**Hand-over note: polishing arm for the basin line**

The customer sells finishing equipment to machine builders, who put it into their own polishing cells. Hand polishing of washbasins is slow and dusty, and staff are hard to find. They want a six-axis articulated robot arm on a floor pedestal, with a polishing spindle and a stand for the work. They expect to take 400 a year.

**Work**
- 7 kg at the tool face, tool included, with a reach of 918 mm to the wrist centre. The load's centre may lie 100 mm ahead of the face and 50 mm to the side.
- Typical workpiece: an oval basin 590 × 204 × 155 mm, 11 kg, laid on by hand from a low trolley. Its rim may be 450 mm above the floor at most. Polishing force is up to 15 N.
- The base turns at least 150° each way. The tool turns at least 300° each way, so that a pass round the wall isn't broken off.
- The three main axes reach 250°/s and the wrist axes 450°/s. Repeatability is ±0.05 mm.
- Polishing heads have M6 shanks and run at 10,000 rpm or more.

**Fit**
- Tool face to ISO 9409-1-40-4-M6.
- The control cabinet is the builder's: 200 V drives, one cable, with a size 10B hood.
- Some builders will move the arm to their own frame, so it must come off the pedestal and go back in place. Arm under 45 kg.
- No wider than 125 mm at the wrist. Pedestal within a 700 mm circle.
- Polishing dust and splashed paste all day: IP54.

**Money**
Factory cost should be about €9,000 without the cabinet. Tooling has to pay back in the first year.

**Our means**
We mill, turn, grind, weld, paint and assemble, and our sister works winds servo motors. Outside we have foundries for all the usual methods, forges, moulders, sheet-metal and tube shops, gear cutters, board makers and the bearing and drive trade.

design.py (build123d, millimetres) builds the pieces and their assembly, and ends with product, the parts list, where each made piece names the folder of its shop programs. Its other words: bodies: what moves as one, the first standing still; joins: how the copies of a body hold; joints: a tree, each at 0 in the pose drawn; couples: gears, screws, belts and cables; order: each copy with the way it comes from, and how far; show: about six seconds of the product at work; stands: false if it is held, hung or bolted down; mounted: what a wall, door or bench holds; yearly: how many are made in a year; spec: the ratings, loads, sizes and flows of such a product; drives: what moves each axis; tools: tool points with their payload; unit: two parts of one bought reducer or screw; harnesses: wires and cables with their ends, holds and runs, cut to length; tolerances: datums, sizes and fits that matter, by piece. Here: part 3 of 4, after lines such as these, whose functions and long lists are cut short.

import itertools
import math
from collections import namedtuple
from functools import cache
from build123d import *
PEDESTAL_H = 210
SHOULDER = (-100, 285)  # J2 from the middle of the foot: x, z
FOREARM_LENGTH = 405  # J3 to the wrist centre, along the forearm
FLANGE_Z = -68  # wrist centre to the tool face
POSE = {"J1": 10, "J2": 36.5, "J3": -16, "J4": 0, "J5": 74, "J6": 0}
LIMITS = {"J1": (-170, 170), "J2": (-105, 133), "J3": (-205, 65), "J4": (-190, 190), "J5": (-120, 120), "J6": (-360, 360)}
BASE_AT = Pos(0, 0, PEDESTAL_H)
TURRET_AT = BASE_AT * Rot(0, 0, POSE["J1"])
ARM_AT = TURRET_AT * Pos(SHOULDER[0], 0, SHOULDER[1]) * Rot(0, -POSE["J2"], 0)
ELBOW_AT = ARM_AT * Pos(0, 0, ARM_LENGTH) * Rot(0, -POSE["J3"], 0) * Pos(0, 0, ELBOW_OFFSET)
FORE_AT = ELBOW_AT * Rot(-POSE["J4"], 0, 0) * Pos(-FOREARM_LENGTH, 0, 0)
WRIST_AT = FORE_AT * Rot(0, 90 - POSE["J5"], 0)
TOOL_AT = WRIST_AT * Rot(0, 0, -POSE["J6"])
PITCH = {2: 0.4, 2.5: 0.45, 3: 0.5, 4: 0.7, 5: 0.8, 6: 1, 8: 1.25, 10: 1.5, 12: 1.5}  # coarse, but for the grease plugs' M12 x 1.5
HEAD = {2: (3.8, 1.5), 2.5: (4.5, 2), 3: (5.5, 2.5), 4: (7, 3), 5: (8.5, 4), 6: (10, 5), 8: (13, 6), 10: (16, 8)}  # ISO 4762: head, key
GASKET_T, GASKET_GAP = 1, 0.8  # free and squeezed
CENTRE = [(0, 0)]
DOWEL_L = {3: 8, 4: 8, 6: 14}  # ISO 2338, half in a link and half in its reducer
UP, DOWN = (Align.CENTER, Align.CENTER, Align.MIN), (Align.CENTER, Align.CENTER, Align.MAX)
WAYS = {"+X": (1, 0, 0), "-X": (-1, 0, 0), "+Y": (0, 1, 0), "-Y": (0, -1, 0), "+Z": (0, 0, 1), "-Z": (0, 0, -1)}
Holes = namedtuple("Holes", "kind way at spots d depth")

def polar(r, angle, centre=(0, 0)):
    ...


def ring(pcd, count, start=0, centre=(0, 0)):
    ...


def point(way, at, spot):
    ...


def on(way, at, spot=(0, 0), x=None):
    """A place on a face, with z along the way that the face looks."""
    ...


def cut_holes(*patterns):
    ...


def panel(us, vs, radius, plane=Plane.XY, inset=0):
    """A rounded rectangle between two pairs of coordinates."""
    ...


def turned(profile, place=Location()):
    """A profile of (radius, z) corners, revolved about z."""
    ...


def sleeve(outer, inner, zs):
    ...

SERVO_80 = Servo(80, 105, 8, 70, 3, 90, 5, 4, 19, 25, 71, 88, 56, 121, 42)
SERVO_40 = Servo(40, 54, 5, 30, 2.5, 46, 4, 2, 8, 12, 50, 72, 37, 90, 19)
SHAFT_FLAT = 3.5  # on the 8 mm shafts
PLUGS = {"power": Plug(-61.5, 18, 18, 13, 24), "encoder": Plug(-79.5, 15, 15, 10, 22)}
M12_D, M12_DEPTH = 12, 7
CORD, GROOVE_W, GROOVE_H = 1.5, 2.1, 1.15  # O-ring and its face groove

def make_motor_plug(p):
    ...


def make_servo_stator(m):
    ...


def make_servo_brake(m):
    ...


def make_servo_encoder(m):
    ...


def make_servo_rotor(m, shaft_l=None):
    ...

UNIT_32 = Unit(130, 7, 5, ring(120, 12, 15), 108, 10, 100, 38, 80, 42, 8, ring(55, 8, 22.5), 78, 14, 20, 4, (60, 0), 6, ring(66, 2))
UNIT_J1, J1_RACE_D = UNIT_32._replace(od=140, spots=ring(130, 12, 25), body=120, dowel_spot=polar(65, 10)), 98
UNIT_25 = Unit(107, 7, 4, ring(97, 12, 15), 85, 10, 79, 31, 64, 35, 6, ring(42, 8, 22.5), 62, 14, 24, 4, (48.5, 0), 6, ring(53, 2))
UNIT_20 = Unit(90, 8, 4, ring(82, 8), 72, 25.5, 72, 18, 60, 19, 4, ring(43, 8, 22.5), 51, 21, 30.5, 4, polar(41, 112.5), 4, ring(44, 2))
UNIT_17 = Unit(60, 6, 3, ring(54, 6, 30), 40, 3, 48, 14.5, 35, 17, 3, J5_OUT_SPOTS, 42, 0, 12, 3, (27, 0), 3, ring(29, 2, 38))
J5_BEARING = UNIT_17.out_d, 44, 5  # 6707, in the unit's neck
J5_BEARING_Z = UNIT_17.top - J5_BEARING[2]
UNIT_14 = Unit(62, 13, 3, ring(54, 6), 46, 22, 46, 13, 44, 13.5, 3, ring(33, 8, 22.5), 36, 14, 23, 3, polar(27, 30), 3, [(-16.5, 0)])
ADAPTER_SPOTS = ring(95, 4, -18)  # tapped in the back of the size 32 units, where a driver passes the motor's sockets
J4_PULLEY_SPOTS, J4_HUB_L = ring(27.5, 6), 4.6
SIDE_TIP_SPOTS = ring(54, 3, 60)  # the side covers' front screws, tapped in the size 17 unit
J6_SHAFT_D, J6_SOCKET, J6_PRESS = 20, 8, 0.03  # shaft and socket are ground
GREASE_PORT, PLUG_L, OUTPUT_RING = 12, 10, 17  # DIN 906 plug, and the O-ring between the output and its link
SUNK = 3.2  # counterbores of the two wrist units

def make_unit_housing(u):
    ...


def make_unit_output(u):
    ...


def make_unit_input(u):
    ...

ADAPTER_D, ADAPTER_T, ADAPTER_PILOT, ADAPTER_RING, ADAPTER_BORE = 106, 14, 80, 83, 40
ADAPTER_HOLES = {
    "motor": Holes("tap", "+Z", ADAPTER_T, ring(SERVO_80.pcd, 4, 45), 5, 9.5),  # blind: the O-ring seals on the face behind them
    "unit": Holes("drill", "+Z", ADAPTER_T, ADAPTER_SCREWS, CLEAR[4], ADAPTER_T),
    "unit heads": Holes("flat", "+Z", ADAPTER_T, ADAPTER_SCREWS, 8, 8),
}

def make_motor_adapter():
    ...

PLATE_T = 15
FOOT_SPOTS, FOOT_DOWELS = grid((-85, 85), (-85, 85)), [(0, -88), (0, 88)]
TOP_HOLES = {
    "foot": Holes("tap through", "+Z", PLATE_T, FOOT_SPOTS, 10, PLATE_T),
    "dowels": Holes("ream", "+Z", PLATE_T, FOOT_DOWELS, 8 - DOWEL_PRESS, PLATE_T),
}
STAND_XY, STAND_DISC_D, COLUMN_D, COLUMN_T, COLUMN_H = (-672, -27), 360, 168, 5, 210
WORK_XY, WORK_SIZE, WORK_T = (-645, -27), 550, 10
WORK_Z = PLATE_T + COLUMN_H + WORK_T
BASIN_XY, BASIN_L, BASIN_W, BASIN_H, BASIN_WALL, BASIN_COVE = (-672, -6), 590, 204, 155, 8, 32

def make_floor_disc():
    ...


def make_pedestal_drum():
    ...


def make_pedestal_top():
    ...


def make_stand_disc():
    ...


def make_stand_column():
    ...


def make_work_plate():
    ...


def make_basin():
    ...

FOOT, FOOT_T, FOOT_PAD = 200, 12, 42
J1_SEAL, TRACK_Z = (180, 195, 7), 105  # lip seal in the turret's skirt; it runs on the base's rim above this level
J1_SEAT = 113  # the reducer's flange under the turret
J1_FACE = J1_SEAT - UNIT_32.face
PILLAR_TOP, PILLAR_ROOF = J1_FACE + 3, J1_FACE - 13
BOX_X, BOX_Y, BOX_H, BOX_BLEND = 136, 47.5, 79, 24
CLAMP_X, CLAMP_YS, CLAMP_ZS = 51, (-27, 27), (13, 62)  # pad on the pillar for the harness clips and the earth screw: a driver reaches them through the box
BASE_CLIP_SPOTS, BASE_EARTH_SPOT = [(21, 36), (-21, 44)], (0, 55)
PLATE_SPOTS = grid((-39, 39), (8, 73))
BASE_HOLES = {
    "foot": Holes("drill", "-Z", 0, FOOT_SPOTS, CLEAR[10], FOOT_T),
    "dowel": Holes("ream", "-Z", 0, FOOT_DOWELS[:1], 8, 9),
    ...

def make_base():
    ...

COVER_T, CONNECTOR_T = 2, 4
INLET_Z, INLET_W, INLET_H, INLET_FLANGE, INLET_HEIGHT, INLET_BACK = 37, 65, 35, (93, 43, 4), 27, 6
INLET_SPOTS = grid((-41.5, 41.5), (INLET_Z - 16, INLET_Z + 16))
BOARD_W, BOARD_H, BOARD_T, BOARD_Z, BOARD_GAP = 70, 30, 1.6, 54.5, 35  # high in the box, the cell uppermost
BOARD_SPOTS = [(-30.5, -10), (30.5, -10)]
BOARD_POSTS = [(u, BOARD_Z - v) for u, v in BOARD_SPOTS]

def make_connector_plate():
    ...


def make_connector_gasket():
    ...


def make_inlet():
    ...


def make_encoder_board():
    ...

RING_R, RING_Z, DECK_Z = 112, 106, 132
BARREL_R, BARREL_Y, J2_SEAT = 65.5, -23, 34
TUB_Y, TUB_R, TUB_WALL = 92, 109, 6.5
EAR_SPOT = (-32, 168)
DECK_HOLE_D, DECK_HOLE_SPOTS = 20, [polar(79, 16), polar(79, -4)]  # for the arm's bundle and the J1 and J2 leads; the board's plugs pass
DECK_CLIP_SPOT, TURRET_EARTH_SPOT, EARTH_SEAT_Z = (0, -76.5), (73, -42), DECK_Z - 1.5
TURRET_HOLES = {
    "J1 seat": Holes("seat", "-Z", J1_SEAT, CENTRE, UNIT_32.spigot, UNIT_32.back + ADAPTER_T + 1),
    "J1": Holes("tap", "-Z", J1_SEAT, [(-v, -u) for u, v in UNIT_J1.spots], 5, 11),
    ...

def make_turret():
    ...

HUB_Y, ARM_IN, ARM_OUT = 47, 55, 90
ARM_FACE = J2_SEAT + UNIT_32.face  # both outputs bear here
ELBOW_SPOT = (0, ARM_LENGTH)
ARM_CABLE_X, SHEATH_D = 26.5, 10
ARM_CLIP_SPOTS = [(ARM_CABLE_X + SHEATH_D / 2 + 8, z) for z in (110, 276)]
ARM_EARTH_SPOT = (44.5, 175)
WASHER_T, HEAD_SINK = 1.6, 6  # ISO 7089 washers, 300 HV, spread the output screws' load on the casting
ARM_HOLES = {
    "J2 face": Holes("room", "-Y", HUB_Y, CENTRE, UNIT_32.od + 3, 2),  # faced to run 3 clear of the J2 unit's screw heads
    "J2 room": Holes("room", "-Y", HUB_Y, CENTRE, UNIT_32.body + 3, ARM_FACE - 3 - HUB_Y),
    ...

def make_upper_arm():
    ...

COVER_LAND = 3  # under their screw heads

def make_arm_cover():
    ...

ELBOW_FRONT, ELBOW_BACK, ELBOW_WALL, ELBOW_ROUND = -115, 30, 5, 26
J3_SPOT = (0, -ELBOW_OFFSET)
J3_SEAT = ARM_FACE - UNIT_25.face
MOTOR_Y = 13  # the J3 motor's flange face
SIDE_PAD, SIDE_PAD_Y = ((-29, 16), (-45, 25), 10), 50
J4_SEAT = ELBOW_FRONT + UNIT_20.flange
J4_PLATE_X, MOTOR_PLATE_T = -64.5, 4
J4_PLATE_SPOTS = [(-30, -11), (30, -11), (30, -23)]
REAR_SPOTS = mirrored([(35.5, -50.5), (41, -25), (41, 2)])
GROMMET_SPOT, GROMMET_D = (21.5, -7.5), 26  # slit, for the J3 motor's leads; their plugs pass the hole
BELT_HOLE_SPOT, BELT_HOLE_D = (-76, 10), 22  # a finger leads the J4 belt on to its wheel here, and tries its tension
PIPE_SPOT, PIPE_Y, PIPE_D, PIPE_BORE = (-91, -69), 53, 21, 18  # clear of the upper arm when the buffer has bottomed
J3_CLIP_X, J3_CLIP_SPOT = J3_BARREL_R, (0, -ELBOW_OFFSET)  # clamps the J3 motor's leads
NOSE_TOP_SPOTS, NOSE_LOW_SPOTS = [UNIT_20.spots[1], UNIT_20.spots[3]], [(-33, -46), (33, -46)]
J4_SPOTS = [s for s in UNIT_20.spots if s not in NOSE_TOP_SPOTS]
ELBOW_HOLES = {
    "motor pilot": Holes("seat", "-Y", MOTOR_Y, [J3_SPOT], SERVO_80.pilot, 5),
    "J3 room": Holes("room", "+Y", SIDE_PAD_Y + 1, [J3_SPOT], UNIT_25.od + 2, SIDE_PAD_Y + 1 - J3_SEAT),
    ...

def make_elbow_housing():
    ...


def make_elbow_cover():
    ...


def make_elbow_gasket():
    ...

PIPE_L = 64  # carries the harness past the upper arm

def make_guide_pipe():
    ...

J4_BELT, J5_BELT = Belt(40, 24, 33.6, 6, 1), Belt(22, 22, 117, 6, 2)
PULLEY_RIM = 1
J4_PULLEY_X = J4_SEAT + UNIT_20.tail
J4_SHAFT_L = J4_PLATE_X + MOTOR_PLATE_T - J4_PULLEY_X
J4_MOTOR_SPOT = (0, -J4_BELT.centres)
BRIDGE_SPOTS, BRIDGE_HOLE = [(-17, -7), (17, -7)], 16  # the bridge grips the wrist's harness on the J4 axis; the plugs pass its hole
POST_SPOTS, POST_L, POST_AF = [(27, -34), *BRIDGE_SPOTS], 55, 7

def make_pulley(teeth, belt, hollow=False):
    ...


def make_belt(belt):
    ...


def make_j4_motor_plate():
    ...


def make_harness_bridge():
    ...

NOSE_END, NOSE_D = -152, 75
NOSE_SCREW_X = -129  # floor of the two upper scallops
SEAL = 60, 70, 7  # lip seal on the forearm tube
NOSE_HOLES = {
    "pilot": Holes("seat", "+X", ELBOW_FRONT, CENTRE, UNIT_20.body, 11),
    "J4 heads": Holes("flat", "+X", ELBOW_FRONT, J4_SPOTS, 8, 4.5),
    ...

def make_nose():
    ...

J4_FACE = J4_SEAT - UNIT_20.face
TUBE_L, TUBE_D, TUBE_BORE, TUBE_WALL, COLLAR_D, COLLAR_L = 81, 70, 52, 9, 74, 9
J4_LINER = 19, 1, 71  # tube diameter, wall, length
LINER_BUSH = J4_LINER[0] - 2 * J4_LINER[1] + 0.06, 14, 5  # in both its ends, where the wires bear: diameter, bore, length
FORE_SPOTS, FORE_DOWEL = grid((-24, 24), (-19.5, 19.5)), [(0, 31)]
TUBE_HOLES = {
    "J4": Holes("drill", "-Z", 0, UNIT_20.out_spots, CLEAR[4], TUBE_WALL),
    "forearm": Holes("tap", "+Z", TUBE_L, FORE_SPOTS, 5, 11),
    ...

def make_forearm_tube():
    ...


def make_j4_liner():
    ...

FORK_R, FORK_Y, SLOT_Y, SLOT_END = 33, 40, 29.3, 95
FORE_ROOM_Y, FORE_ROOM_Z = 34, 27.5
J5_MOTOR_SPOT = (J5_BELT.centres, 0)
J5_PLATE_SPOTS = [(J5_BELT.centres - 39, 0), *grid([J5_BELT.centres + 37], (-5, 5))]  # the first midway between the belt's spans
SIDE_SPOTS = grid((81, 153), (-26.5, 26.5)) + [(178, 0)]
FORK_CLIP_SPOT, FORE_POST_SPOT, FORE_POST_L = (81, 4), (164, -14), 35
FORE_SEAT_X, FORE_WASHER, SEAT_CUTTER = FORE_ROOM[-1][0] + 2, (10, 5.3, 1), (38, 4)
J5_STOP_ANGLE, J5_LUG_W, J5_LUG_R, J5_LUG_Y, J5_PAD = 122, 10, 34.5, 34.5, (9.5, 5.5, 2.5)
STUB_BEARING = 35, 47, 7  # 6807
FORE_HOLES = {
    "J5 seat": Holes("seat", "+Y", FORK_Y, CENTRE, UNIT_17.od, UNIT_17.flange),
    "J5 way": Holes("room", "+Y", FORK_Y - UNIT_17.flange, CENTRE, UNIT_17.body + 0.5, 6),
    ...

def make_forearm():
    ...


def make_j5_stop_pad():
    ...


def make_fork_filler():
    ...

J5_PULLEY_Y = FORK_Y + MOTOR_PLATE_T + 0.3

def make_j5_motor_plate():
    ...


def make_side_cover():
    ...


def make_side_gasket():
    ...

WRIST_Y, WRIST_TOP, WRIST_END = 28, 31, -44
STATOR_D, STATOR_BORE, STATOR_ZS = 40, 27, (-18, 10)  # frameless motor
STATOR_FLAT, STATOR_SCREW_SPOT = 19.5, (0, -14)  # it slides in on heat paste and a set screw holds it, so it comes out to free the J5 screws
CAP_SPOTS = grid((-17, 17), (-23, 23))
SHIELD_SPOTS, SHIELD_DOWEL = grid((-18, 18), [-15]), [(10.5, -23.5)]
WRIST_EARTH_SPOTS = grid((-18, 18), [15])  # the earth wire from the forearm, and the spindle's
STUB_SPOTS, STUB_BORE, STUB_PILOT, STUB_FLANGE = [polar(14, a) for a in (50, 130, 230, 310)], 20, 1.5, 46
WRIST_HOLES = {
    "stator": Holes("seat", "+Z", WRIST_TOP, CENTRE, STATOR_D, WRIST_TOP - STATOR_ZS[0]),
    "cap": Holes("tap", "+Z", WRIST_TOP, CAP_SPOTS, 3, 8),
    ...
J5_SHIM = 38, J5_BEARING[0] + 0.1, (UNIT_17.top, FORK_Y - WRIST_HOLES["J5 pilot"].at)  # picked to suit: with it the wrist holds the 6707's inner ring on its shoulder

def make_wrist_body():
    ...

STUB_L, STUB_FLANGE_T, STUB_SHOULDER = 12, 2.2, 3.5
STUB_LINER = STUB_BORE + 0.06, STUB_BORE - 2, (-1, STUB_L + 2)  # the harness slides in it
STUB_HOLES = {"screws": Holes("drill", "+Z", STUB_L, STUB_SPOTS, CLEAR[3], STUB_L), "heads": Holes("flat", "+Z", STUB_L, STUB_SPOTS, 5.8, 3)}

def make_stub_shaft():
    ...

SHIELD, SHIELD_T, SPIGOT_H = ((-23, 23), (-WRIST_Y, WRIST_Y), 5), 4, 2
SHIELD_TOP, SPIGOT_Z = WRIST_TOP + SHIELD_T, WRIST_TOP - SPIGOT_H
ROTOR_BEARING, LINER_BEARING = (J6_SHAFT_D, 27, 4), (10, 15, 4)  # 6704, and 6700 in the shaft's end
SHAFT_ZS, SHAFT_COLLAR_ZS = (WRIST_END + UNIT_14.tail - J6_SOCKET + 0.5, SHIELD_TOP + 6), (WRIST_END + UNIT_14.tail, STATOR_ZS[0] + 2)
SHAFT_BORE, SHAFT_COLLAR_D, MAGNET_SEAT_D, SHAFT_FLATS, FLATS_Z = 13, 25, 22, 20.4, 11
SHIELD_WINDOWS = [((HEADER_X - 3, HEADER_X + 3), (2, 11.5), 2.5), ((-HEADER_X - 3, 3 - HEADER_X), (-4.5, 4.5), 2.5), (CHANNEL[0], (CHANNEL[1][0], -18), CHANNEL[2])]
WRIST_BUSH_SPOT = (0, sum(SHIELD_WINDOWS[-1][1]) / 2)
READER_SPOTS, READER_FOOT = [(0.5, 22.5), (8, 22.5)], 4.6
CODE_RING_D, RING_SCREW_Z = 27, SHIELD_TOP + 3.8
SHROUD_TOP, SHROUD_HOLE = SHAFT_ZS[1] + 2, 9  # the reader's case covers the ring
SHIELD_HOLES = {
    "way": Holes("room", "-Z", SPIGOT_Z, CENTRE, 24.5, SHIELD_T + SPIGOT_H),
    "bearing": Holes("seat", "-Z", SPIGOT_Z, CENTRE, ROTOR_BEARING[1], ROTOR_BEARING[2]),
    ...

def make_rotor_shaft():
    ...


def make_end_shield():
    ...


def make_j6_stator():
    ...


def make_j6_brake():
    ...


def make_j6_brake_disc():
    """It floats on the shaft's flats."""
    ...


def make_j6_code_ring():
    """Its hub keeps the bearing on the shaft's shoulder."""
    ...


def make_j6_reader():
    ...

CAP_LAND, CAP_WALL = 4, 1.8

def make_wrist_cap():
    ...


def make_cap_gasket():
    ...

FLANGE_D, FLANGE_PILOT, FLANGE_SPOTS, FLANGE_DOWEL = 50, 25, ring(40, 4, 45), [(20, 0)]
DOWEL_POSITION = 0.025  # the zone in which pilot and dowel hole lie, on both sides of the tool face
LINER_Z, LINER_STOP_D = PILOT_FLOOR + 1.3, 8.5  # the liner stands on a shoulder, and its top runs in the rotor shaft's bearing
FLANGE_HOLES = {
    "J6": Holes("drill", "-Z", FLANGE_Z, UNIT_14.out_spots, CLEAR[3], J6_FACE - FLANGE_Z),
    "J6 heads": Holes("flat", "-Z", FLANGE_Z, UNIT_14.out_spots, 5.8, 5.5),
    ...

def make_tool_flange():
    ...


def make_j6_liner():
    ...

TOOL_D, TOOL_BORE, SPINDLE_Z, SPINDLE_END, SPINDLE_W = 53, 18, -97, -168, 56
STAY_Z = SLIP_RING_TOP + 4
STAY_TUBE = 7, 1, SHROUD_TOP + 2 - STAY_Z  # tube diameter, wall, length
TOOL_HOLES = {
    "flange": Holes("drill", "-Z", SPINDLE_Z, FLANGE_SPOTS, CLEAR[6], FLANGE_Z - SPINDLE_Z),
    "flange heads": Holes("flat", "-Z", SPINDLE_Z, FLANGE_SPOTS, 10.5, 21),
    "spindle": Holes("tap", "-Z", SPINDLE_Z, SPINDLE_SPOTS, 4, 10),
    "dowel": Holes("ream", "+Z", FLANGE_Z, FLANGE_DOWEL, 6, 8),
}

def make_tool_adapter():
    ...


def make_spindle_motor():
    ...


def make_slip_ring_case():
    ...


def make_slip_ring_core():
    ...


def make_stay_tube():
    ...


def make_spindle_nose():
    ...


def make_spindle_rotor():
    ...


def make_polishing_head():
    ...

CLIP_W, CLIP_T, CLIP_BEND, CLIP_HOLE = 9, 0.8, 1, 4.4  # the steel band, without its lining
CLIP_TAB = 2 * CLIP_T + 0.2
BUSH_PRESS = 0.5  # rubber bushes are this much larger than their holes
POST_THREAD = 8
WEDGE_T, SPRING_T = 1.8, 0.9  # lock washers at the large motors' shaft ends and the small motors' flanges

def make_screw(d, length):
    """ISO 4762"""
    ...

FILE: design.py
def make_set_screw(d, length):
    """ISO 4026, and the DIN 906 plug at its mean diameter"""
    with BuildPart() as part:
        Cylinder(d / 2, length, align=DOWN)
        with BuildSketch():
            RegularPolygon(d / 4, 6, major_radius=False)
        extrude(amount=-0.4 * d, mode=Mode.SUBTRACT)
    return part.part


def make_tapping_screw(d=2.9, length=19):
    return turned([(0, -length), (d / 2, -length), (d / 2, 0), (2.8, 0), (2.8, 2.2, 1), (0, 2.2)])


@cache
def make_dowel(d, length):
    with BuildPart() as part:
        Cylinder(d / 2, length, align=UP)
        chamfer(part.edges().filter_by(GeomType.CIRCLE), 0.4)
    return part.part


def make_o_ring(bore):
    with BuildPart() as part:
        Torus((bore + CORD) / 2, CORD / 2)
    return part.part


def make_stop_cap(screw, d, height):
    grip = HEAD[screw][0] / 2 - 0.15
    return turned([(grip, 0), (d / 2, 0), (d / 2, height, 2), (0, height), (0, screw), (grip, screw)])


def make_lip_seal(shaft, outer, width):
    return turned([(outer / 2, 0), (outer / 2, width), (shaft / 2 + 0.5, width), (shaft / 2, 2), (shaft / 2, 1), (shaft / 2 + 1.4, 1), (shaft / 2 + 1.6, width - 1.2), (outer / 2 - 1.2, width - 1.2), (outer / 2 - 1.2, 0)])


def make_grommet(hole, bore, wall, back=True):
    r, rim = hole / 2, hole / 2 + 1.5
    return turned([(bore / 2, 2), (rim, 2), (rim, 0), (r, 0), (r, -wall), *([(rim, -wall), (r, -wall - 2), (bore / 2, -wall - 2)] if back else [(bore / 2, -wall)])])


def make_wrist_bush():
    with BuildPart() as part:
        extrude(panel(*SHIELD_WINDOWS[-1], Plane.XY.offset(WRIST_TOP), -BUSH_PRESS / 2), SHIELD_T)
        cut_holes(Holes("drill", "+Z", SHIELD_TOP, [WRIST_BUSH_SPOT], CLIP_SIZES[2], SHIELD_T))
    return part.part


def make_post(length, stud=4):
    with BuildPart() as part:
        with BuildSketch():
            RegularPolygon(POST_AF / 2, 6, major_radius=False)
        extrude(amount=length)
        Cylinder(2, stud, align=DOWN)
        cut_holes(Holes("drill", "+Z", length, CENTRE, 4, POST_THREAD))
    return part.part


def make_board_spacer():
    with BuildPart() as part:
        with BuildSketch():
            RegularPolygon(2.75, 6, major_radius=False)
            Circle(1.5, mode=Mode.SUBTRACT)
        extrude(amount=BOARD_GAP)
    return part.part


def clip_eye(d):
    """The bundle's middle in a P-clip whose screw stands at the origin; the bundle runs along x."""
    return 0, d / 2 + 8, d / 2 + CLIP_T


def clip_at(place, d):
    return place * Pos(0, clip_eye(d)[1]) * Rot(0, 0, -90)


def make_clip(d):
    _, screw, eye = clip_eye(d)
    loop, bend, upper, end = (d + CLIP_T) / 2, CLIP_BEND + CLIP_T / 2, CLIP_TAB - CLIP_T / 2, screw + CLIP_W / 2
    fall = math.degrees(math.asin((eye - upper - bend) / (loop + bend)))
    knee = polar(loop + bend, fall)[0]
    with BuildPart() as part:
        with BuildLine(Plane.XZ) as path:
            Line((end, CLIP_T / 2), (0, CLIP_T / 2))
            CenterArc((0, eye), loop, -90, -270 - fall)
            CenterArc((knee, upper + bend), bend, 180 - fall, 90 + fall)
            Line((knee, upper), (end, upper))
        with BuildSketch(Plane(on("-X", end, (0, CLIP_T / 2)))):
            Rectangle(CLIP_W, CLIP_T)
        sweep(path=path.line)
        cut_holes(Holes("drill", "+Z", 2 * CLIP_TAB, [(screw, 0)], CLIP_HOLE, 2 * CLIP_TAB))
        fillet(part.edges().filter_by(Axis.Z).group_by(Axis.X)[-1], 0.4 * CLIP_W)
    return part.part


# ---------------------------------------------------------------- places
def over(place, holes, lift=0):
    """A place `lift` above each hole of a pattern."""
    return [place * on(holes.way, holes.at, spot) * Pos(0, 0, lift) for spot in holes.spots]


def sunk(place, holes):
    return over(place, holes, -holes.depth)


def spread(place, spots, z=0):
    return [place * Pos(u, v, z) for u, v in spots]


FLIP = Rot(180, 0, 0)
J1_AT = TURRET_AT * on("-Z", J1_SEAT, x="-Y")
J2_AT = TURRET_AT * on("+Y", J2_SEAT, SHOULDER)
J3_AT = ELBOW_AT * on("+Y", J3_SEAT, J3_SPOT)
J4_AT = ELBOW_AT * on("-X", J4_SEAT)
J5_AT = FORE_AT * on("-Y", FORK_Y)
J6_AT = WRIST_AT * on("-Z", WRIST_END)
BIG_UNITS = [J1_AT, J2_AT]
ADAPTERS = [place * Pos(0, 0, -UNIT_32.back) * FLIP for place in BIG_UNITS]
BIG_MOTORS = [place * Pos(0, 0, -UNIT_32.back - ADAPTER_T) for place in BIG_UNITS] + [J3_AT * Pos(0, 0, MOTOR_Y - J3_SEAT)]
SMALL_MOTORS = [ELBOW_AT * on("-X", J4_PLATE_X + MOTOR_PLATE_T, J4_MOTOR_SPOT, "-Y"), FORE_AT * on("+Y", FORK_Y, J5_MOTOR_SPOT)]
J4_PULLEY_L, J5_PULLEY_L = (belt.width + 2 * PULLEY_RIM for belt in (J4_BELT, J5_BELT))
J4_PULLEY_AT = ELBOW_AT * on("+X", J4_PULLEY_X)
SET_PULLEYS = [(SMALL_MOTORS[0] * Pos(0, 0, J4_SHAFT_L - J4_PULLEY_L), J4_PULLEY_L), (FORE_AT * on("+Y", J5_PULLEY_Y, J5_MOTOR_SPOT), J5_PULLEY_L), (FORE_AT * on("+Y", J5_PULLEY_Y), J5_PULLEY_L)]
J4_PLATE_AT = ELBOW_AT * on("+X", J4_PLATE_X)
TUBE_AT = FORE_AT * on("-X", FOREARM_LENGTH + J4_FACE, x="-Y")
LINER_ENDS = [TUBE_AT * on("+Z", TUBE_WALL), TUBE_AT * on("-Z", TUBE_WALL - J4_LINER[2])]
FORE_SEATS = spread(TUBE_AT, FORE_SPOTS, TUBE_L + FORE_HOLES["tube"].depth)
STUB_AT = WRIST_AT * on("-Y", STUB_PILOT - WRIST_Y)
PLATE_AT = BASE_AT * on("+X", BOX_X + GASKET_GAP)
BOARD_AT = BASE_AT * on("-X", BOX_X + GASKET_GAP - BOARD_GAP, (0, BOARD_Z))
REAR_AT = ELBOW_AT * on("+X", ELBOW_BACK + GASKET_GAP)
SIDES = [FORE_AT * on("-Y", -FORK_Y - GASKET_GAP), FORE_AT * on("+Y", FORK_Y + GASKET_GAP)]
UNDER = Pos(0, 0, -(GASKET_T + GASKET_GAP) / 2)  # a gasket under its cover
LUG_T, LOCK_T = 0.8, 0.5  # ring terminals and toothed washers under the earth screws
BASE_EARTH, TURRET_EARTH = BASE_AT * on("+X", CLAMP_X, BASE_EARTH_SPOT), TURRET_AT * Pos(*TURRET_EARTH_SPOT, EARTH_SEAT_Z)
FORE_EARTHS, WRIST_EARTHS = over(FORE_AT, FORE_HOLES["earth"]), spread(WRIST_AT, WRIST_EARTH_SPOTS, SHIELD_TOP)
ARM_EARTH = ARM_AT * on("+Y", ARM_OUT, ARM_EARTH_SPOT, "-Z")
CAP_AT = WRIST_AT * Pos(0, 0, GASKET_GAP)
SHAFT_ENDS = [place * Pos(0, 0, SERVO_80.shaft_l + 3) for place in BIG_MOTORS]
OUTPUT_FACES = [BASE_AT * on("+Z", J1_FACE), ARM_AT * on("-Y", ARM_FACE), ARM_AT * on("-Y", ARM_FACE, ELBOW_SPOT)]
DECK_BUSHES = [TURRET_AT * on("+Z", DECK_Z, spot) for spot in DECK_HOLE_SPOTS]
CLIP_SIZES = 8, SHEATH_D, 5, 6  # shoulder, arm, fork, leads; a turn of tape makes a bundle tight in its clip
BASE_CLIPS = [BASE_AT * on("+X", CLAMP_X, spot, "-Y") for spot in BASE_CLIP_SPOTS]
ARM_CLIPS = [TURRET_AT * on("+Y", TUB_Y, EAR_SPOT) * Rot(0, 0, 225), *[ARM_AT * on("+Y", ARM_OUT, spot) * Rot(0, 0, 90) for spot in ARM_CLIP_SPOTS], BASE_CLIPS[0]]
DECK_CLIP = TURRET_AT * on("+Z", DECK_Z, DECK_CLIP_SPOT)
FORK_CLIP = FORE_AT * on("-Y", -FORK_Y, FORK_CLIP_SPOT)
FORE_POST = FORE_AT * on("-Y", FORE_ROOM_Y, FORE_POST_SPOT)
LEAD_CLIPS = [ELBOW_AT * on("+X", J3_CLIP_X, J3_CLIP_SPOT, "+Z"), FORE_POST * Pos(0, 0, FORE_POST_L)]
BRIDGE_AT = J4_PLATE_AT * Pos(0, 0, MOTOR_PLATE_T + POST_L)
PLUGS_AT = {kind: [place * on("+X", SERVO_80.frame / 2, (0, p.z), "-Z") for place in BIG_MOTORS] for kind, p in PLUGS.items()}
J5_PADS = [FORE_AT * Rot(0, way * (J5_STOP_ANGLE - 180), 0) * Pos(J5_LUG_R + J5_PAD[0] / 2 - 0.5, SLOT_Y + J5_PAD[1] / 2, -way * (J5_LUG_W + J5_PAD[2]) / 2) for way in (1, -1)]
SHROUD_AT = WRIST_AT * Pos(0, 0, SHROUD_TOP)
PIPE_AT = ELBOW_AT * on("+Y", PIPE_Y - ELBOW_HOLES["pipe"].depth, PIPE_SPOT)


def motor_screws(place, m, washer=0):
    return [p * FLIP for p in spread(place, ring(m.pcd, m.screws, 45), -m.flange - washer)]


# The stops bear a stall at the drive's peak torque and a bump at teaching speed, and are renewed after a crash. They don't stop the arm at full speed:
# the controller watches each axis against its braking curve, which at J1, stretched out with 7 kg, begins 56 degrees before the limit.
STOPS = over(TURRET_AT, TURRET_HOLES["J1 stop"]) + over(TURRET_AT, TURRET_HOLES["J2 stops"]) + over(ELBOW_AT, ELBOW_HOLES["J3 stop"])

# Every set of socket screws: thread, length, the body it rides on, and its places.
# All are class 12.9 and go in with thread locker; those that hold plastics have a nylon patch instead.
SCREWS = {
    "foot": (10, 25, "base", over(BASE_AT, TOP_HOLES["foot"], FOOT_T - PLATE_T)),
    "connector plate": (4, 12, "base", spread(PLATE_AT, PLATE_SPOTS, CONNECTOR_T)),
    "inlet": (4, 8, "base", spread(PLATE_AT, INLET_SPOTS, CONNECTOR_T + INLET_FLANGE[2])),
    "board spacers": (3, 10, "base", spread(PLATE_AT, BOARD_POSTS, CONNECTOR_T)),

    "board": (3, 8, "base", spread(BOARD_AT, BOARD_SPOTS, BOARD_T)),
    "base clips": (4, 8, "base", [place * Pos(0, 0, CLIP_TAB) for place in BASE_CLIPS]),
    "J1 output": (8, 25, "base", sunk(BASE_AT, BASE_HOLES["J1 heads"])),
    "J1 unit": (5, 16, "turret", over(TURRET_AT, TURRET_HOLES["J1"], UNIT_32.flange)),
    "J2 unit": (5, 16, "turret", over(TURRET_AT, TURRET_HOLES["J2"], UNIT_32.flange)),
    **{f"J{k + 1} adapter": (4, 14, "turret", sunk(place, ADAPTER_HOLES["unit heads"])) for k, place in enumerate(ADAPTERS)},
    **{f"J{k + 1} motor": (5, 16, body, motor_screws(BIG_MOTORS[k], SERVO_80)) for k, body in enumerate(("turret", "turret", "elbow"))},
    **{f"J{k + 1} shaft end": (5, 12, f"J{k + 1} input", spread(place, CENTRE, WEDGE_T)) for k, place in enumerate(SHAFT_ENDS)},
    "J1 stop": (8, 20, "turret", STOPS[:1]), "J2 stop": (10, 25, "turret", STOPS[1:3]), "J3 stop": (10, 25, "elbow", STOPS[3:]),
    "deck clip": (4, 10, "turret", spread(DECK_CLIP, CENTRE, CLIP_TAB)),
    "ear clip": (4, 10, "turret", spread(ARM_CLIPS[0], CENTRE, CLIP_TAB)),
    "J2 output": (8, 25, "upper arm", over(ARM_AT, ARM_HOLES["J2 heads"], WASHER_T - HEAD_SINK)),
    "J3 output": (6, 20, "upper arm", over(ARM_AT, ARM_HOLES["J3 heads"], WASHER_T - HEAD_SINK)),
    "striker": (10, 20, "upper arm", over(ARM_AT, ARM_HOLES["striker"])),
    "arm clips": (4, 8, "upper arm", over(ARM_AT, ARM_HOLES["clips"], CLIP_TAB)),
    "arm cover": (3, 8, "upper arm", over(ARM_AT, ARM_HOLES["cover"], COVER_LAND)),
    "J3 unit": (4, 14, "elbow", over(ELBOW_AT, ELBOW_HOLES["J3"], UNIT_25.flange)),
    "J4 unit": (4, 16, "elbow", [ELBOW_AT * on("-X", ELBOW_FRONT, spot) for spot in J4_SPOTS]),
    "J4 pulley": (3, 12, "J4 input", spread(J4_PULLEY_AT, J4_PULLEY_SPOTS, J4_PULLEY_L)),
    "J4 motor": (4, 10, "elbow", motor_screws(SMALL_MOTORS[0], SERVO_40, SPRING_T)),
    "J4 plate": (4, 12, "elbow", spread(J4_PLATE_AT, J4_PLATE_SPOTS, MOTOR_PLATE_T)),
    "bridge": (4, 8, "elbow", spread(BRIDGE_AT, BRIDGE_SPOTS, COVER_T)),
    "J3 clip": (4, 10, "elbow", spread(LEAD_CLIPS[0], CENTRE, CLIP_TAB)),
    "nose top": (4, 30, "elbow", [ELBOW_AT * on("-X", NOSE_SCREW_X, spot) for spot in NOSE_TOP_SPOTS]),
    "nose low": (4, 16, "elbow", sunk(ELBOW_AT, NOSE_HOLES["low heads"])),
    "elbow cover": (3, 8, "elbow", spread(REAR_AT, REAR_SPOTS, COVER_T)),
    "J4 output": (4, 16, "forearm", spread(TUBE_AT, UNIT_20.out_spots, TUBE_WALL)),
    "forearm": (5, 30, "forearm", [place * Pos(0, 0, FORE_WASHER[2]) for place in FORE_SEATS]),  # 6 N m: 7 kN each, 130 MPa under the washers
    "J5 unit": (3, 8, "forearm", over(FORE_AT, FORE_HOLES["J5"], UNIT_17.flange - SUNK)),
    "J5 motor": (4, 10, "forearm", motor_screws(SMALL_MOTORS[1], SERVO_40, SPRING_T)),
    "J5 plate": (4, 10, "forearm", [FORE_AT * on("+Y", FORK_Y + MOTOR_PLATE_T, spot) for spot in J5_PLATE_SPOTS]),
    "fork clip": (4, 8, "forearm", spread(FORK_CLIP, CENTRE, CLIP_TAB)),
    "J4 clip": (4, 8, "forearm", spread(LEAD_CLIPS[1], CENTRE, CLIP_TAB)),
    **{name: (3, 8, "forearm", spread(place, SIDE_SPOTS + SIDE_TIP_SPOTS, COVER_LAND - GASKET_GAP)) for name, place in zip(("near cover", "far cover"), SIDES)},
    "J5 output": (3, 8, "wrist", sunk(WRIST_AT, WRIST_HOLES["J5 heads"])),
    "stub": (3, 16, "wrist", sunk(STUB_AT, STUB_HOLES["heads"])),
    "J6 unit": (3, 16, "wrist", over(WRIST_AT, WRIST_HOLES["J6"], UNIT_14.flange - SUNK)),
    "J6 brake": (2.5, 8, "wrist", sunk(WRIST_AT, SHIELD_HOLES["brake heads"])),
    "shield": (3, 10, "wrist", spread(WRIST_AT, SHIELD_SPOTS, SHIELD_TOP)),
    "reader": (2.5, 8, "wrist", over(WRIST_AT, SHIELD_HOLES["reader"], READER_FOOT)),
    "cap": (3, 16, "wrist", spread(CAP_AT, CAP_SPOTS, SHIELD_TOP + CAP_LAND)),
    "J6 output": (3, 10, "flange", sunk(TOOL_AT, FLANGE_HOLES["J6 heads"])),
    "tool": (6, 16, "flange", sunk(TOOL_AT, TOOL_HOLES["flange heads"])),
    "spindle": (4, 70, "flange", over(TOOL_AT, TOOL_HOLES["spindle"], SPINDLE_Z - SPINDLE_END - 9)),
}

# The dowels that clock each reducer's housing and output, and the end shield: the copy that they are pressed into, its body, its frame and the holes
DOWELS = {
    "J1 output": ("Base-1", "base", BASE_AT, BASE_HOLES["J1 dowels"]), "J1 unit": ("Turret-1", "turret", TURRET_AT, TURRET_HOLES["J1 dowel"]),
    "J2 output": ("Upper arm-1", "upper arm", ARM_AT, ARM_HOLES["J2 dowels"]), "J2 unit": ("Turret-1", "turret", TURRET_AT, TURRET_HOLES["J2 dowel"]),
    "J3 output": ("Upper arm-1", "upper arm", ARM_AT, ARM_HOLES["J3 dowels"]), "J3 unit": ("Elbow housing-1", "elbow", ELBOW_AT, ELBOW_HOLES["J3 dowel"]),
    "J4 output": ("Forearm tube-1", "forearm", TUBE_AT, TUBE_HOLES["J4 dowels"]), "J4 unit": ("Elbow housing-1", "elbow", ELBOW_AT, ELBOW_HOLES["J4 dowel"]),
    "J5 output": ("Wrist body-1", "wrist", WRIST_AT, WRIST_HOLES["J5 dowels"]), "J5 unit": ("Forearm-1", "forearm", FORE_AT, FORE_HOLES["J5 dowel"]),
    "J6 output": ("Tool flange-1", "flange", TOOL_AT, FLANGE_HOLES["J6 dowel"]), "J6 unit": ("Wrist body-1", "wrist", WRIST_AT, WRIST_HOLES["J6 dowel"]),
    "shield": ("Wrist body-1", "wrist", WRIST_AT, WRIST_HOLES["shield dowel"]),
}


def screws(d, length):
    return [place * make_screw(d, length) for *size, _, places in SCREWS.values() if size == [d, length] for place in places]


def screw_names(key):
    d, length, _, places = SCREWS[key]
    earlier = sum(len(s[3]) for s in list(SCREWS.values())[:list(SCREWS).index(key)] if s[:2] == (d, length))
    return [f"Screw M{d}x{length}-{earlier + k + 1}" for k in range(len(places))]


def dowels(d):
    return [place * make_dowel(d, DOWEL_L[d]) for *_, frame, holes in DOWELS.values() if holes.d == d for place in over(frame, holes, -DOWEL_L[d] / 2)]


def dowel_names(key):
    holes = DOWELS[key][3]
    earlier = sum(len(h.spots) for *_, h in list(DOWELS.values())[:list(DOWELS).index(key)] if h.d == holes.d)
    return [f"Dowel {holes.d}x{DOWEL_L[holes.d]}-{earlier + k + 1}" for k in range(len(holes.spots))]


def bearing_rings(bore, outer, width, z):
    middle = (bore + outer) / 2
    return sleeve(middle - 0.05, bore - min(0.012, bore / 1000), (z, z + width)), sleeve(outer - 0.024, middle + 0.05, (z, z + width))


if __name__ == "__main__":
    big = [make(SERVO_80) for make in (make_servo_stator, make_servo_brake, make_servo_encoder, make_servo_rotor)]
    small = [make(SERVO_40) for make in (make_servo_stator, make_servo_brake, make_servo_encoder)]
    input_32 = make_unit_input(UNIT_32)
    adapter, side_cover, side_gasket, stop_cap, post = make_motor_adapter(), make_side_cover(), make_side_gasket(), make_stop_cap(10, 22, 12), make_post(POST_L)
    stub_rings = bearing_rings(*STUB_BEARING, STUB_SHOULDER)
    j5_rings = bearing_rings(*J5_BEARING, J5_BEARING_Z)
    rotor_rings = bearing_rings(*ROTOR_BEARING, SPIGOT_Z)
    liner_rings = bearing_rings(*LINER_BEARING, SHAFT_ZS[1] - LINER_BEARING[2])
    assembly = Compound(children=[
        Location() * make_floor_disc(),  # Floor disc-1
        Pos(0, 0, PLATE_T) * make_pedestal_drum(),  # Pedestal drum-1
        Pos(0, 0, PEDESTAL_H - PLATE_T) * make_pedestal_top(),  # Pedestal top-1
        Pos(*STAND_XY) * make_stand_disc(),  # Stand disc-1
        Pos(*STAND_XY, PLATE_T) * make_stand_column(),  # Stand column-1
        Pos(*WORK_XY, WORK_Z - WORK_T) * make_work_plate(),  # Work plate-1
        Pos(*BASIN_XY, WORK_Z) * make_basin(),  # Basin-1
        BASE_AT * make_base(),  # Base-1
        BASE_EARTH * sleeve(8, 4.3, (LUG_T, LUG_T + LOCK_T)),  # Base lock washer-1
        BASE_EARTH * Pos(0, 0, LUG_T + LOCK_T) * make_screw(4, 8),  # Base earth screw-1
        *[place * make_dowel(8, 20) for place in spread(BASE_AT, FOOT_DOWELS, -13)],  # Foot dowel
        PLATE_AT * UNDER * make_connector_gasket(),  # Connector gasket-1
        PLATE_AT * make_connector_plate(),  # Connector plate-1
        PLATE_AT * Pos(0, 0, CONNECTOR_T) * make_inlet(),  # Inlet-1
        *[place * make_board_spacer() for place in spread(PLATE_AT, BOARD_POSTS, -BOARD_GAP)],  # Board spacer
        BOARD_AT * make_encoder_board(),  # Encoder board-1
        TURRET_AT * make_turret(),  # Turret-1
        TURRET_EARTH * sleeve(8, 4.3, (LUG_T, LUG_T + LOCK_T)),  # Turret lock washer-1
        TURRET_EARTH * Pos(0, 0, LUG_T + LOCK_T) * make_screw(4, 8),  # Turret earth screw-1
        TURRET_AT * Pos(0, 0, RING_Z) * make_lip_seal(*J1_SEAL),  # J1 seal-1
        *[clip_at(place, CLIP_SIZES[0]) * make_clip(CLIP_SIZES[0]) for place in (BASE_CLIPS[1], DECK_CLIP)],  # Shoulder clip
        DECK_BUSHES[0] * make_grommet(DECK_HOLE_D + BUSH_PRESS, CLIP_SIZES[1], 8, False),  # Large deck bush-1
        DECK_BUSHES[1] * make_grommet(DECK_HOLE_D + BUSH_PRESS, CLIP_SIZES[0], 8, False),  # Small deck bush-1
        J1_AT * make_unit_housing(UNIT_J1),  # J1 reducer housing-1
        BASE_AT * on("-Z", J1_SEAT) * make_unit_output(UNIT_J1),  # J1 reducer output-1
        J1_AT * input_32,  # J1 wave generator-1
        J2_AT * make_unit_housing(UNIT_32),  # J2 reducer housing-1
        ARM_AT * on("+Y", J2_SEAT) * make_unit_output(UNIT_32),  # J2 reducer output-1
        J2_AT * input_32,  # J2 wave generator-1
        *[place * adapter for place in ADAPTERS],  # Motor adapter
        *[place * Pos(0, 0, -GROOVE_H / 2) * make_o_ring(ADAPTER_RING) for place in ADAPTERS],  # Adapter O-ring
        *[place * big[0] for place in BIG_MOTORS],  # Large servo stator
        *[place * big[1] for place in BIG_MOTORS],  # Large servo brake
        *[place * big[2] for place in BIG_MOTORS],  # Large servo encoder
        *[place * big[3] for place in BIG_MOTORS],  # Large servo rotor
        *[place * make_motor_plug(PLUGS["power"]) for place in PLUGS_AT["power"]],  # Motor power plug
        *[place * make_motor_plug(PLUGS["encoder"]) for place in PLUGS_AT["encoder"]],  # Motor encoder plug
        *[place * Pos(0, 0, -GROOVE_H / 2) * make_o_ring(SERVO_80.pilot) for place in BIG_MOTORS],  # Motor O-ring
        *[place * sleeve(9, 5.4, (0, WEDGE_T)) for place in SHAFT_ENDS],  # Shaft lock washer
        *[place * Pos(0, 0, -GROOVE_H / 2) * make_o_ring(OUTPUT_RING) for place in OUTPUT_FACES],  # Output O-ring
        STOPS[0] * make_stop_cap(8, 18, 11),  # J1 stop buffer-1
        *[place * stop_cap for place in STOPS[1:]],  # Stop buffer
        *[place * make_set_screw(GREASE_PORT, PLUG_L) for place in [BASE_AT * on("-Z", PILLAR_ROOF), *over(ARM_AT, ARM_HOLES["grease"])]],  # Grease plug
        ARM_AT * make_upper_arm(),  # Upper arm-1
        *[place * sleeve(16, 8.4, (0, WASHER_T)) for place in sunk(ARM_AT, ARM_HOLES["J2 heads"])],  # J2 washer
        *[place * sleeve(12, 6.4, (0, WASHER_T)) for place in sunk(ARM_AT, ARM_HOLES["J3 heads"])],  # J3 washer
        ARM_EARTH * sleeve(8, 4.3, (LUG_T, LUG_T + LOCK_T)),  # Arm lock washer-1
        ARM_EARTH * Pos(0, 0, LUG_T + LOCK_T) * make_screw(4, 8),  # Arm earth screw-1
        ARM_AT * on("-Y", ARM_OUT) * make_arm_cover(),  # Arm cover-1
        *[clip_at(place, CLIP_SIZES[1]) * make_clip(CLIP_SIZES[1]) for place in ARM_CLIPS],  # Arm clip
        ELBOW_AT * make_elbow_housing(),  # Elbow housing-1
        J3_AT * make_unit_housing(UNIT_25),  # J3 reducer housing-1
        ARM_AT * on("+Y", J3_SEAT, ELBOW_SPOT) * make_unit_output(UNIT_25),  # J3 reducer output-1
        J3_AT * make_unit_input(UNIT_25),  # J3 wave generator-1
        J3_AT * Pos(0, 0, GROOVE_H / 2) * make_o_ring(UNIT_25.spigot),  # J3 O-ring-1
        PIPE_AT * make_guide_pipe(),  # Guide pipe-1
        PIPE_AT * Pos(0, 0, PIPE_L) * make_grommet(PIPE_BORE + BUSH_PRESS, CLIP_SIZES[1], 6, False),  # Pipe bush-1
        REAR_AT * UNDER * make_elbow_gasket(),  # Elbow gasket-1
        REAR_AT * make_elbow_cover(),  # Elbow cover-1
        REAR_AT * Pos(*GROMMET_SPOT, COVER_T) * make_grommet(GROMMET_D, CLIP_SIZES[3], COVER_T),  # Grommet-1
        ELBOW_AT * on("+Y", SIDE_PAD_Y, BELT_HOLE_SPOT) * make_grommet(BELT_HOLE_D + BUSH_PRESS, 0, 5, False),  # Belt plug-1
        *[clip_at(place, CLIP_SIZES[3]) * make_clip(CLIP_SIZES[3]) for place in LEAD_CLIPS],  # Lead clip
        BRIDGE_AT * make_harness_bridge(),  # Harness bridge-1
        BRIDGE_AT * Pos(0, 0, COVER_T) * make_grommet(BRIDGE_HOLE, CLIP_SIZES[3], COVER_T),  # Bridge grommet-1
        J4_AT * make_unit_housing(UNIT_20),  # J4 reducer housing-1
        TUBE_AT * Pos(0, 0, -UNIT_20.face) * make_unit_output(UNIT_20),  # J4 reducer output-1
        J4_AT * make_unit_input(UNIT_20),  # J4 wave generator-1
        J4_PULLEY_AT * make_pulley(J4_BELT.driven, J4_BELT, True),  # J4 pulley-1
        SET_PULLEYS[0][0] * make_pulley(J4_BELT.driver, J4_BELT),  # J4 motor pulley-1
        ELBOW_AT * on("+X", J4_PULLEY_X, x="-Z") * make_belt(J4_BELT),  # J4 belt-1
        J4_PLATE_AT * make_j4_motor_plate(),  # J4 motor plate-1
        *[place * small[0] for place in SMALL_MOTORS],  # Small servo stator
        *[place * small[1] for place in SMALL_MOTORS],  # Small servo brake
        *[place * small[2] for place in SMALL_MOTORS],  # Small servo encoder
        *[place * sleeve(7.6, 4.1, (0, SPRING_T)) for motor in SMALL_MOTORS for place in motor_screws(motor, SERVO_40)],  # Motor lock washer
        SMALL_MOTORS[0] * make_servo_rotor(SERVO_40, J4_SHAFT_L),  # J4 servo rotor-1
        SMALL_MOTORS[1] * make_servo_rotor(SERVO_40),  # J5 servo rotor-1
        *[place * on("+X", SHAFT_FLAT + 4, (0, length / 2)) * make_set_screw(3, 4) for place, length in SET_PULLEYS],  # Pulley set screw
        *[place * post for place in spread(J4_PLATE_AT, POST_SPOTS, MOTOR_PLATE_T)],  # Tie post
        FORE_POST * make_post(FORE_POST_L),  # Clip post-1
        ELBOW_AT * make_nose(),  # Nose-1
        ELBOW_AT * on("-X", NOSE_END + SEAL[2]) * make_lip_seal(*SEAL),  # Lip seal-1
        TUBE_AT * make_forearm_tube(),  # Forearm tube-1
        TUBE_AT * Pos(0, 0, TUBE_WALL - J4_LINER[2]) * make_j4_liner(),  # J4 liner-1
        *[place * make_grommet(*LINER_BUSH, False) for place in LINER_ENDS],  # Liner bush
        TUBE_AT * Pos(*FORE_DOWEL[0], TUBE_L - 5) * make_dowel(4, 10),  # Forearm dowel-1
        FORE_AT * make_forearm(),  # Forearm-1
        *[place * sleeve(*FORE_WASHER[:2], (0, FORE_WASHER[2])) for place in FORE_SEATS],  # Forearm washer
        *[place * sleeve(8, 4.3, (LUG_T, LUG_T + LOCK_T)) for place in FORE_EARTHS],  # Forearm lock washer
        *[place * Pos(0, 0, LUG_T + LOCK_T) * make_screw(4, 8) for place in FORE_EARTHS],  # Forearm earth screw
        *[place * make_j5_stop_pad() for place in J5_PADS],  # J5 stop pad
        FORE_AT * make_fork_filler(),  # Fork filler-1
        *[place * make_tapping_screw() for place in over(FORE_AT, FORE_HOLES["filler"])],  # Filler screw
        clip_at(FORK_CLIP, CLIP_SIZES[2]) * make_clip(CLIP_SIZES[2]),  # Fork clip-1
        J5_AT * make_unit_housing(UNIT_17),  # J5 reducer housing-1
        WRIST_AT * on("-Y", FORK_Y) * make_unit_output(UNIT_17),  # J5 reducer output-1
        J5_AT * make_unit_input(UNIT_17),  # J5 wave generator-1
        J5_AT * j5_rings[0],  # J5 bearing inner ring-1
        J5_AT * j5_rings[1],  # J5 bearing outer ring-1
        J5_AT * sleeve(*J5_SHIM),  # J5 shim-1
        FORE_AT * on("+Y", FORK_Y) * make_j5_motor_plate(),  # J5 motor plate-1
        SET_PULLEYS[1][0] * make_pulley(J5_BELT.driver, J5_BELT),  # J5 motor pulley-1
        SET_PULLEYS[2][0] * make_pulley(J5_BELT.driven, J5_BELT),  # J5 pulley-1
        SET_PULLEYS[2][0] * make_belt(J5_BELT),  # J5 belt-1
        *[place * UNDER * side_gasket for place in SIDES],  # Side gasket
        *[place * side_cover for place in SIDES],  # Side cover
        WRIST_AT * make_wrist_body(),  # Wrist body-1
        STUB_AT * make_stub_shaft(),  # Stub shaft-1
        STUB_AT * stub_rings[0],  # Stub bearing inner ring-1
        STUB_AT * stub_rings[1],  # Stub bearing outer ring-1
        J6_AT * make_unit_housing(UNIT_14),  # J6 reducer housing-1
        TOOL_AT * on("-Z", WRIST_END) * make_unit_output(UNIT_14),  # J6 reducer output-1
        J6_AT * make_unit_input(UNIT_14),  # J6 wave generator-1
        WRIST_AT * make_rotor_shaft(),  # Rotor shaft-1
        WRIST_AT * make_j6_stator(),  # J6 motor stator-1
        WRIST_AT * on("-Y", -STATOR_FLAT - 6, STATOR_SCREW_SPOT) * make_set_screw(3, 6),  # Stator set screw-1
        WRIST_AT * sleeve(STATOR_BORE - 0.8, MAGNET_SEAT_D + 0.06, (STATOR_ZS[0] + 2, STATOR_ZS[1] - 2)),  # J6 motor rotor-1
        WRIST_AT * make_j6_brake(),  # J6 brake-1
        WRIST_AT * make_j6_brake_disc(),  # J6 brake disc-1
        WRIST_AT * make_end_shield(),  # End shield-1
        *[place * sleeve(6, 3.2, (LUG_T, LUG_T + LOCK_T)) for place in WRIST_EARTHS],  # Wrist lock washer
        *[place * Pos(0, 0, LUG_T + LOCK_T) * make_screw(3, 10) for place in WRIST_EARTHS],  # Wrist earth screw
        STUB_AT * sleeve(*STUB_LINER),  # Stub liner-1
        WRIST_AT * make_wrist_bush(),  # Wrist bush-1
        SHROUD_AT * make_grommet(SHROUD_HOLE + BUSH_PRESS, STAY_TUBE[0] - BUSH_PRESS, 1.2, False),  # Lead bush-1
        WRIST_AT * rotor_rings[0],  # Rotor bearing inner ring-1
        WRIST_AT * rotor_rings[1],  # Rotor bearing outer ring-1
        WRIST_AT * liner_rings[0],  # Liner bearing inner ring-1
        WRIST_AT * liner_rings[1],  # Liner bearing outer ring-1
        WRIST_AT * make_j6_code_ring(),  # J6 encoder ring-1
        WRIST_AT * on("+Y", J6_SHAFT_D / 2 + 3, (0, RING_SCREW_Z)) * make_set_screw(3, 3),  # Ring set screw-1
        WRIST_AT * make_j6_reader(),  # J6 encoder reader-1
        CAP_AT * Pos(0, 0, SHIELD_TOP) * UNDER * make_cap_gasket(),  # Cap gasket-1
        CAP_AT * make_wrist_cap(),  # Wrist cap-1
        TOOL_AT * make_tool_flange(),  # Tool flange-1
        TOOL_AT * Pos(0, 0, LINER_Z) * make_j6_liner(),  # J6 liner-1
        TOOL_AT * Pos(*FLANGE_DOWEL[0], FLANGE_Z - 6) * make_dowel(6, 10),  # Tool dowel-1
        TOOL_AT * make_tool_adapter(),  # Tool adapter-1
        TOOL_AT * make_spindle_motor(),  # Spindle motor-1
        TOOL_AT * make_slip_ring_case(),  # Slip ring case-1
        WRIST_AT * make_slip_ring_core(),  # Slip ring core-1
        WRIST_AT * Pos(0, 0, STAY_Z) * make_stay_tube(),  # Stay tube-1
        TOOL_AT * make_spindle_nose(),  # Spindle nose-1
        TOOL_AT * make_spindle_rotor(),  # Spindle rotor-1
        TOOL_AT * make_polishing_head(),  # Polishing head-1
        *screws(2.5, 8),  # Screw M2.5x8
        *screws(3, 8),  # Screw M3x8
        *screws(3, 10),  # Screw M3x10
        *screws(3, 12),  # Screw M3x12
        *screws(3, 16),  # Screw M3x16
        *screws(4, 8),  # Screw M4x8
        *screws(4, 10),  # Screw M4x10
        *screws(4, 12),  # Screw M4x12
        *screws(4, 14),  # Screw M4x14
        *screws(4, 16),  # Screw M4x16
        *screws(4, 30),  # Screw M4x30
        *screws(4, 70),  # Screw M4x70
        *screws(5, 12),  # Screw M5x12
        *screws(5, 16),  # Screw M5x16
        *screws(5, 30),  # Screw M5x30
        *screws(6, 16),  # Screw M6x16
        *screws(6, 20),  # Screw M6x20
        *screws(8, 20),  # Screw M8x20
        *screws(8, 25),  # Screw M8x25
        *screws(10, 20),  # Screw M10x20
        *screws(10, 25),  # Screw M10x25
        *dowels(3),  # Dowel 3x8
        *dowels(4),  # Dowel 4x8
        *dowels(6),  # Dowel 6x14
    ])


# ---------------------------------------------------------------- product
def spot_of(place, x=0, y=0, z=0):
    return [round(v, 3) for v in (place * Pos(x, y, z)).position]


def way_of(place, x=0, y=0, z=0):
    return [round(v, 6) for v in ((place * Pos(x, y, z)).position - place.position).normalized()]


def made(name, material, finish):
    return {name: {"folder": name.lower().replace(" ", "_"), "material": material, "finish": finish}}


def bought(name, what, finish, grams, material="alloy steel", **more):
    return {name: {"bought": what, "material": material, "finish": finish, "grams": grams, **more}}

def tapped(way, at, spots, d, depth, male=False):
    into = -depth if way[0] == "+" else depth
    return [{"male": male, "d": d, "pitch": PITCH[d], "from": point(way, at, s), "to": point(way, at + into, s)} for s in spots]


def m12_thread(holes, male=False):
    return [{**thread, "pitch": 1} for thread in tapped(*holes[1:], male)]


def unit_pieces(axis, u, what, grams, housing_threads=(), input_threads=(), bearing="crossed roller bearing"):
    name = f"strain wave reducer, {what}, with {bearing} and seals"
    return {**bought(f"{axis} reducer housing", name, "blackened steel", grams[0], threads=list(housing_threads)),
            **bought(f"{axis} reducer output", name, "bright steel", grams[1], threads=tapped("+Z", u.face, u.out_spots, u.out_screw, 2 * u.out_screw)),
            **bought(f"{axis} wave generator", name, "bright steel", grams[2], threads=list(input_threads))}


def unit(axis):
    return [f"{axis} reducer housing-1", f"{axis} reducer output-1", f"{axis} wave generator-1"]


def servo_case(size, k):
    return [f"{size} servo {part}-{k}" for part in ("stator", "brake", "encoder")]


def put(copies, place=Location(), way=(0, 0, 1), travel=40):
    return {"put": [copies] if isinstance(copies, str) else copies, "from": way_of(place, *way), "travel": travel}


def fasten(key, travel=0):
    _, length, _, places = SCREWS[key]
    return put(screw_names(key), places[0], travel=travel or length + 15)


def pin(key):
    *_, frame, holes = DOWELS[key]
    return put(dowel_names(key), frame, WAYS[holes.way], 45)


def held_to_pilot(h, pilot_d, spigot=False):
    """The positions of a round dowel hole and of the bore or spigot that centres the same face."""
    inward = -sum(WAYS[h.way])
    pilot = point(h.way, h.at + (-inward if spigot else inward), *CENTRE)
    return {"features": [{"at": at, "d": d, "position": DOWEL_POSITION} for at, d in ((point(h.way, h.at + inward, *h.spots), h.d), (pilot, pilot_d))]}


def several(piece, count):
    return [f"{piece}-{k + 1}" for k in range(count)]


def motor_plugs(k):
    return [f"Motor {kind} plug-{k}" for kind in PLUGS]


def group(name, first, *steps):
    return {"group": name, "steps": [{"put": [first] if isinstance(first, str) else first}, *steps]}


def big_drive(k):
    """Motor, adapter and reducer of J1 or J2, joined on the bench."""
    place = ADAPTERS[k - 1]
    return group(f"J{k} drive", unit(f"J{k}"), put(f"Adapter O-ring-{k}", place), put(f"Motor adapter-{k}", place), fasten(f"J{k} adapter"), put(f"Motor O-ring-{k}", place),
                 put([*servo_case("Large", k), f"Large servo rotor-{k}"], place), fasten(f"J{k} motor", 110), put(f"Shaft lock washer-{k}", place, BACK_Z, 60), fasten(f"J{k} shaft end", 60))


def hinge(name, fixed, moves, place, axis):
    joint = {"name": name, "type": "hinge", "on": fixed, "moves": moves, "at": spot_of(place), "axis": way_of(place, *axis)}
    return {**joint, "range": [limit - POSE[name] for limit in LIMITS[name]]} if name in LIMITS else joint


WHITE, GREY, PALE, BLUE, TAN, BLACK = "#d3d7d2 paint", "#858b8b paint", "#cfd7d1 paint", "#1f5596 paint", "#b9803f paint", "#151517 paint"
CASTING, ALLOY, STEEL, NBR = "aluminium A356", "aluminium 6061-T6", "mild steel S235", "rubber NBR"  # the foundry treats the A356 to T6
PLASTIC, WHITE_PLASTIC, BLUE_PLASTIC, URETHANE = "PC-ABS V0", "#d3d7d2 plastic", "#1f5596 plastic", "#3a2a4a plastic"
LARGE_SERVO = "AC servo motor 80 mm, 750 W, 200 V, 2.4 N m, 6000 rpm, with 24 V brake 3.2 N m and absolute encoder"
SMALL_SERVO = "AC servo motor 40 mm, 100 W, 200 V, 0.32 N m, 7000 rpm, with 24 V brake 0.32 N m and absolute encoder"
FRAMELESS = "frameless servo motor 40 x 28, bore 22, 100 W, 200 V, 0.32 N m, 7000 rpm"
RING_BRAKE = "spring-applied ring brake 0.32 N m, 24 V, bore 22 with two flats, 40 x 17"
RING_ENCODER = "magnetic encoder ring 27 and covered reader, bore 20, absolute 17 bit, multi-turn"
SPINDLE = "polishing spindle motor 56 mm, 300 W, 200 V, 12000 rpm, M6 arbor"
SLIP_RING = "capsule slip ring 22 x 26, 380 V, three 2 A circuits and a 10 A earth circuit, twin gold brushes, 0.02 N m"
EARTHED = "Base", "Turret", "Arm", "Forearm"  # by M4 screws
UNIT_RATIO = {"J1": 80, "J2": 100, "J3": 80, "J4": 50, "J5": 80, "J6": 50}
BACK_THREADS = tapped("-Z", -UNIT_32.back, ADAPTER_SPOTS, 4, 9)
PLUG_SPIGOT = Holes("drill", "+Z", 0, CENTRE, M12_D, M12_DEPTH - 1)
X, Y, Z, BACK_X, BACK_Y, BACK_Z = (WAYS[w] for w in ("+X", "+Y", "+Z", "-X", "-Y", "-Z"))

BODIES = {
    "base": ["Base-1", "J1 reducer output-1"],
    "turret": ["Turret-1", "J1 reducer housing-1", "J2 reducer housing-1", "Motor adapter-1", "Motor adapter-2", "Adapter O-ring-1", "Adapter O-ring-2", "Motor O-ring-1", "Motor O-ring-2",
               *servo_case("Large", 1), *servo_case("Large", 2), *motor_plugs(1), *motor_plugs(2), "J1 seal-1", "J1 stop buffer-1", *several("Stop buffer", 2),
               "Shoulder clip-2", "Large deck bush-1", "Small deck bush-1", "Arm clip-1", "Turret lock washer-1", "Turret earth screw-1"],
    "upper arm": ["Upper arm-1", "J2 reducer output-1", "J3 reducer output-1", "Arm cover-1", "Arm clip-2", "Arm clip-3", "Grease plug-2", "Grease plug-3",
                  "Output O-ring-2", "Output O-ring-3", "Arm lock washer-1", "Arm earth screw-1", *several("J2 washer", 8), *several("J3 washer", 8)],
    "elbow": ["Elbow housing-1", "J3 reducer housing-1", "J3 O-ring-1", "Motor O-ring-3", *servo_case("Large", 3), "Stop buffer-3", "Guide pipe-1", "Pipe bush-1", "Elbow gasket-1", "Elbow cover-1", "Grommet-1",
              "J4 reducer housing-1", "J4 belt-1", "J4 motor plate-1", *servo_case("Small", 1), *several("Tie post", 3), "Motor lock washer-1", "Motor lock washer-2", "Nose-1", "Lip seal-1",
              *motor_plugs(3), "Lead clip-1", "Belt plug-1", "Harness bridge-1", "Bridge grommet-1"],
    "forearm": ["Forearm-1", "Forearm tube-1", "J4 reducer output-1", "J4 liner-1", "Forearm dowel-1", "Fork filler-1", "Filler screw-1", "Filler screw-2", "J5 reducer housing-1", "J5 motor plate-1",
                *servo_case("Small", 2), "Motor lock washer-3", "Motor lock washer-4", "J5 belt-1", "Clip post-1", "Lead clip-2", "Fork clip-1", "J5 stop pad-1", "J5 stop pad-2",
                "Side gasket-1", "Side gasket-2", "Side cover-1", "Side cover-2", "Stub bearing outer ring-1", "J5 bearing outer ring-1",
                *several("Liner bush", 2), *several("Forearm washer", 4), *several("Forearm lock washer", 2), *several("Forearm earth screw", 2)],
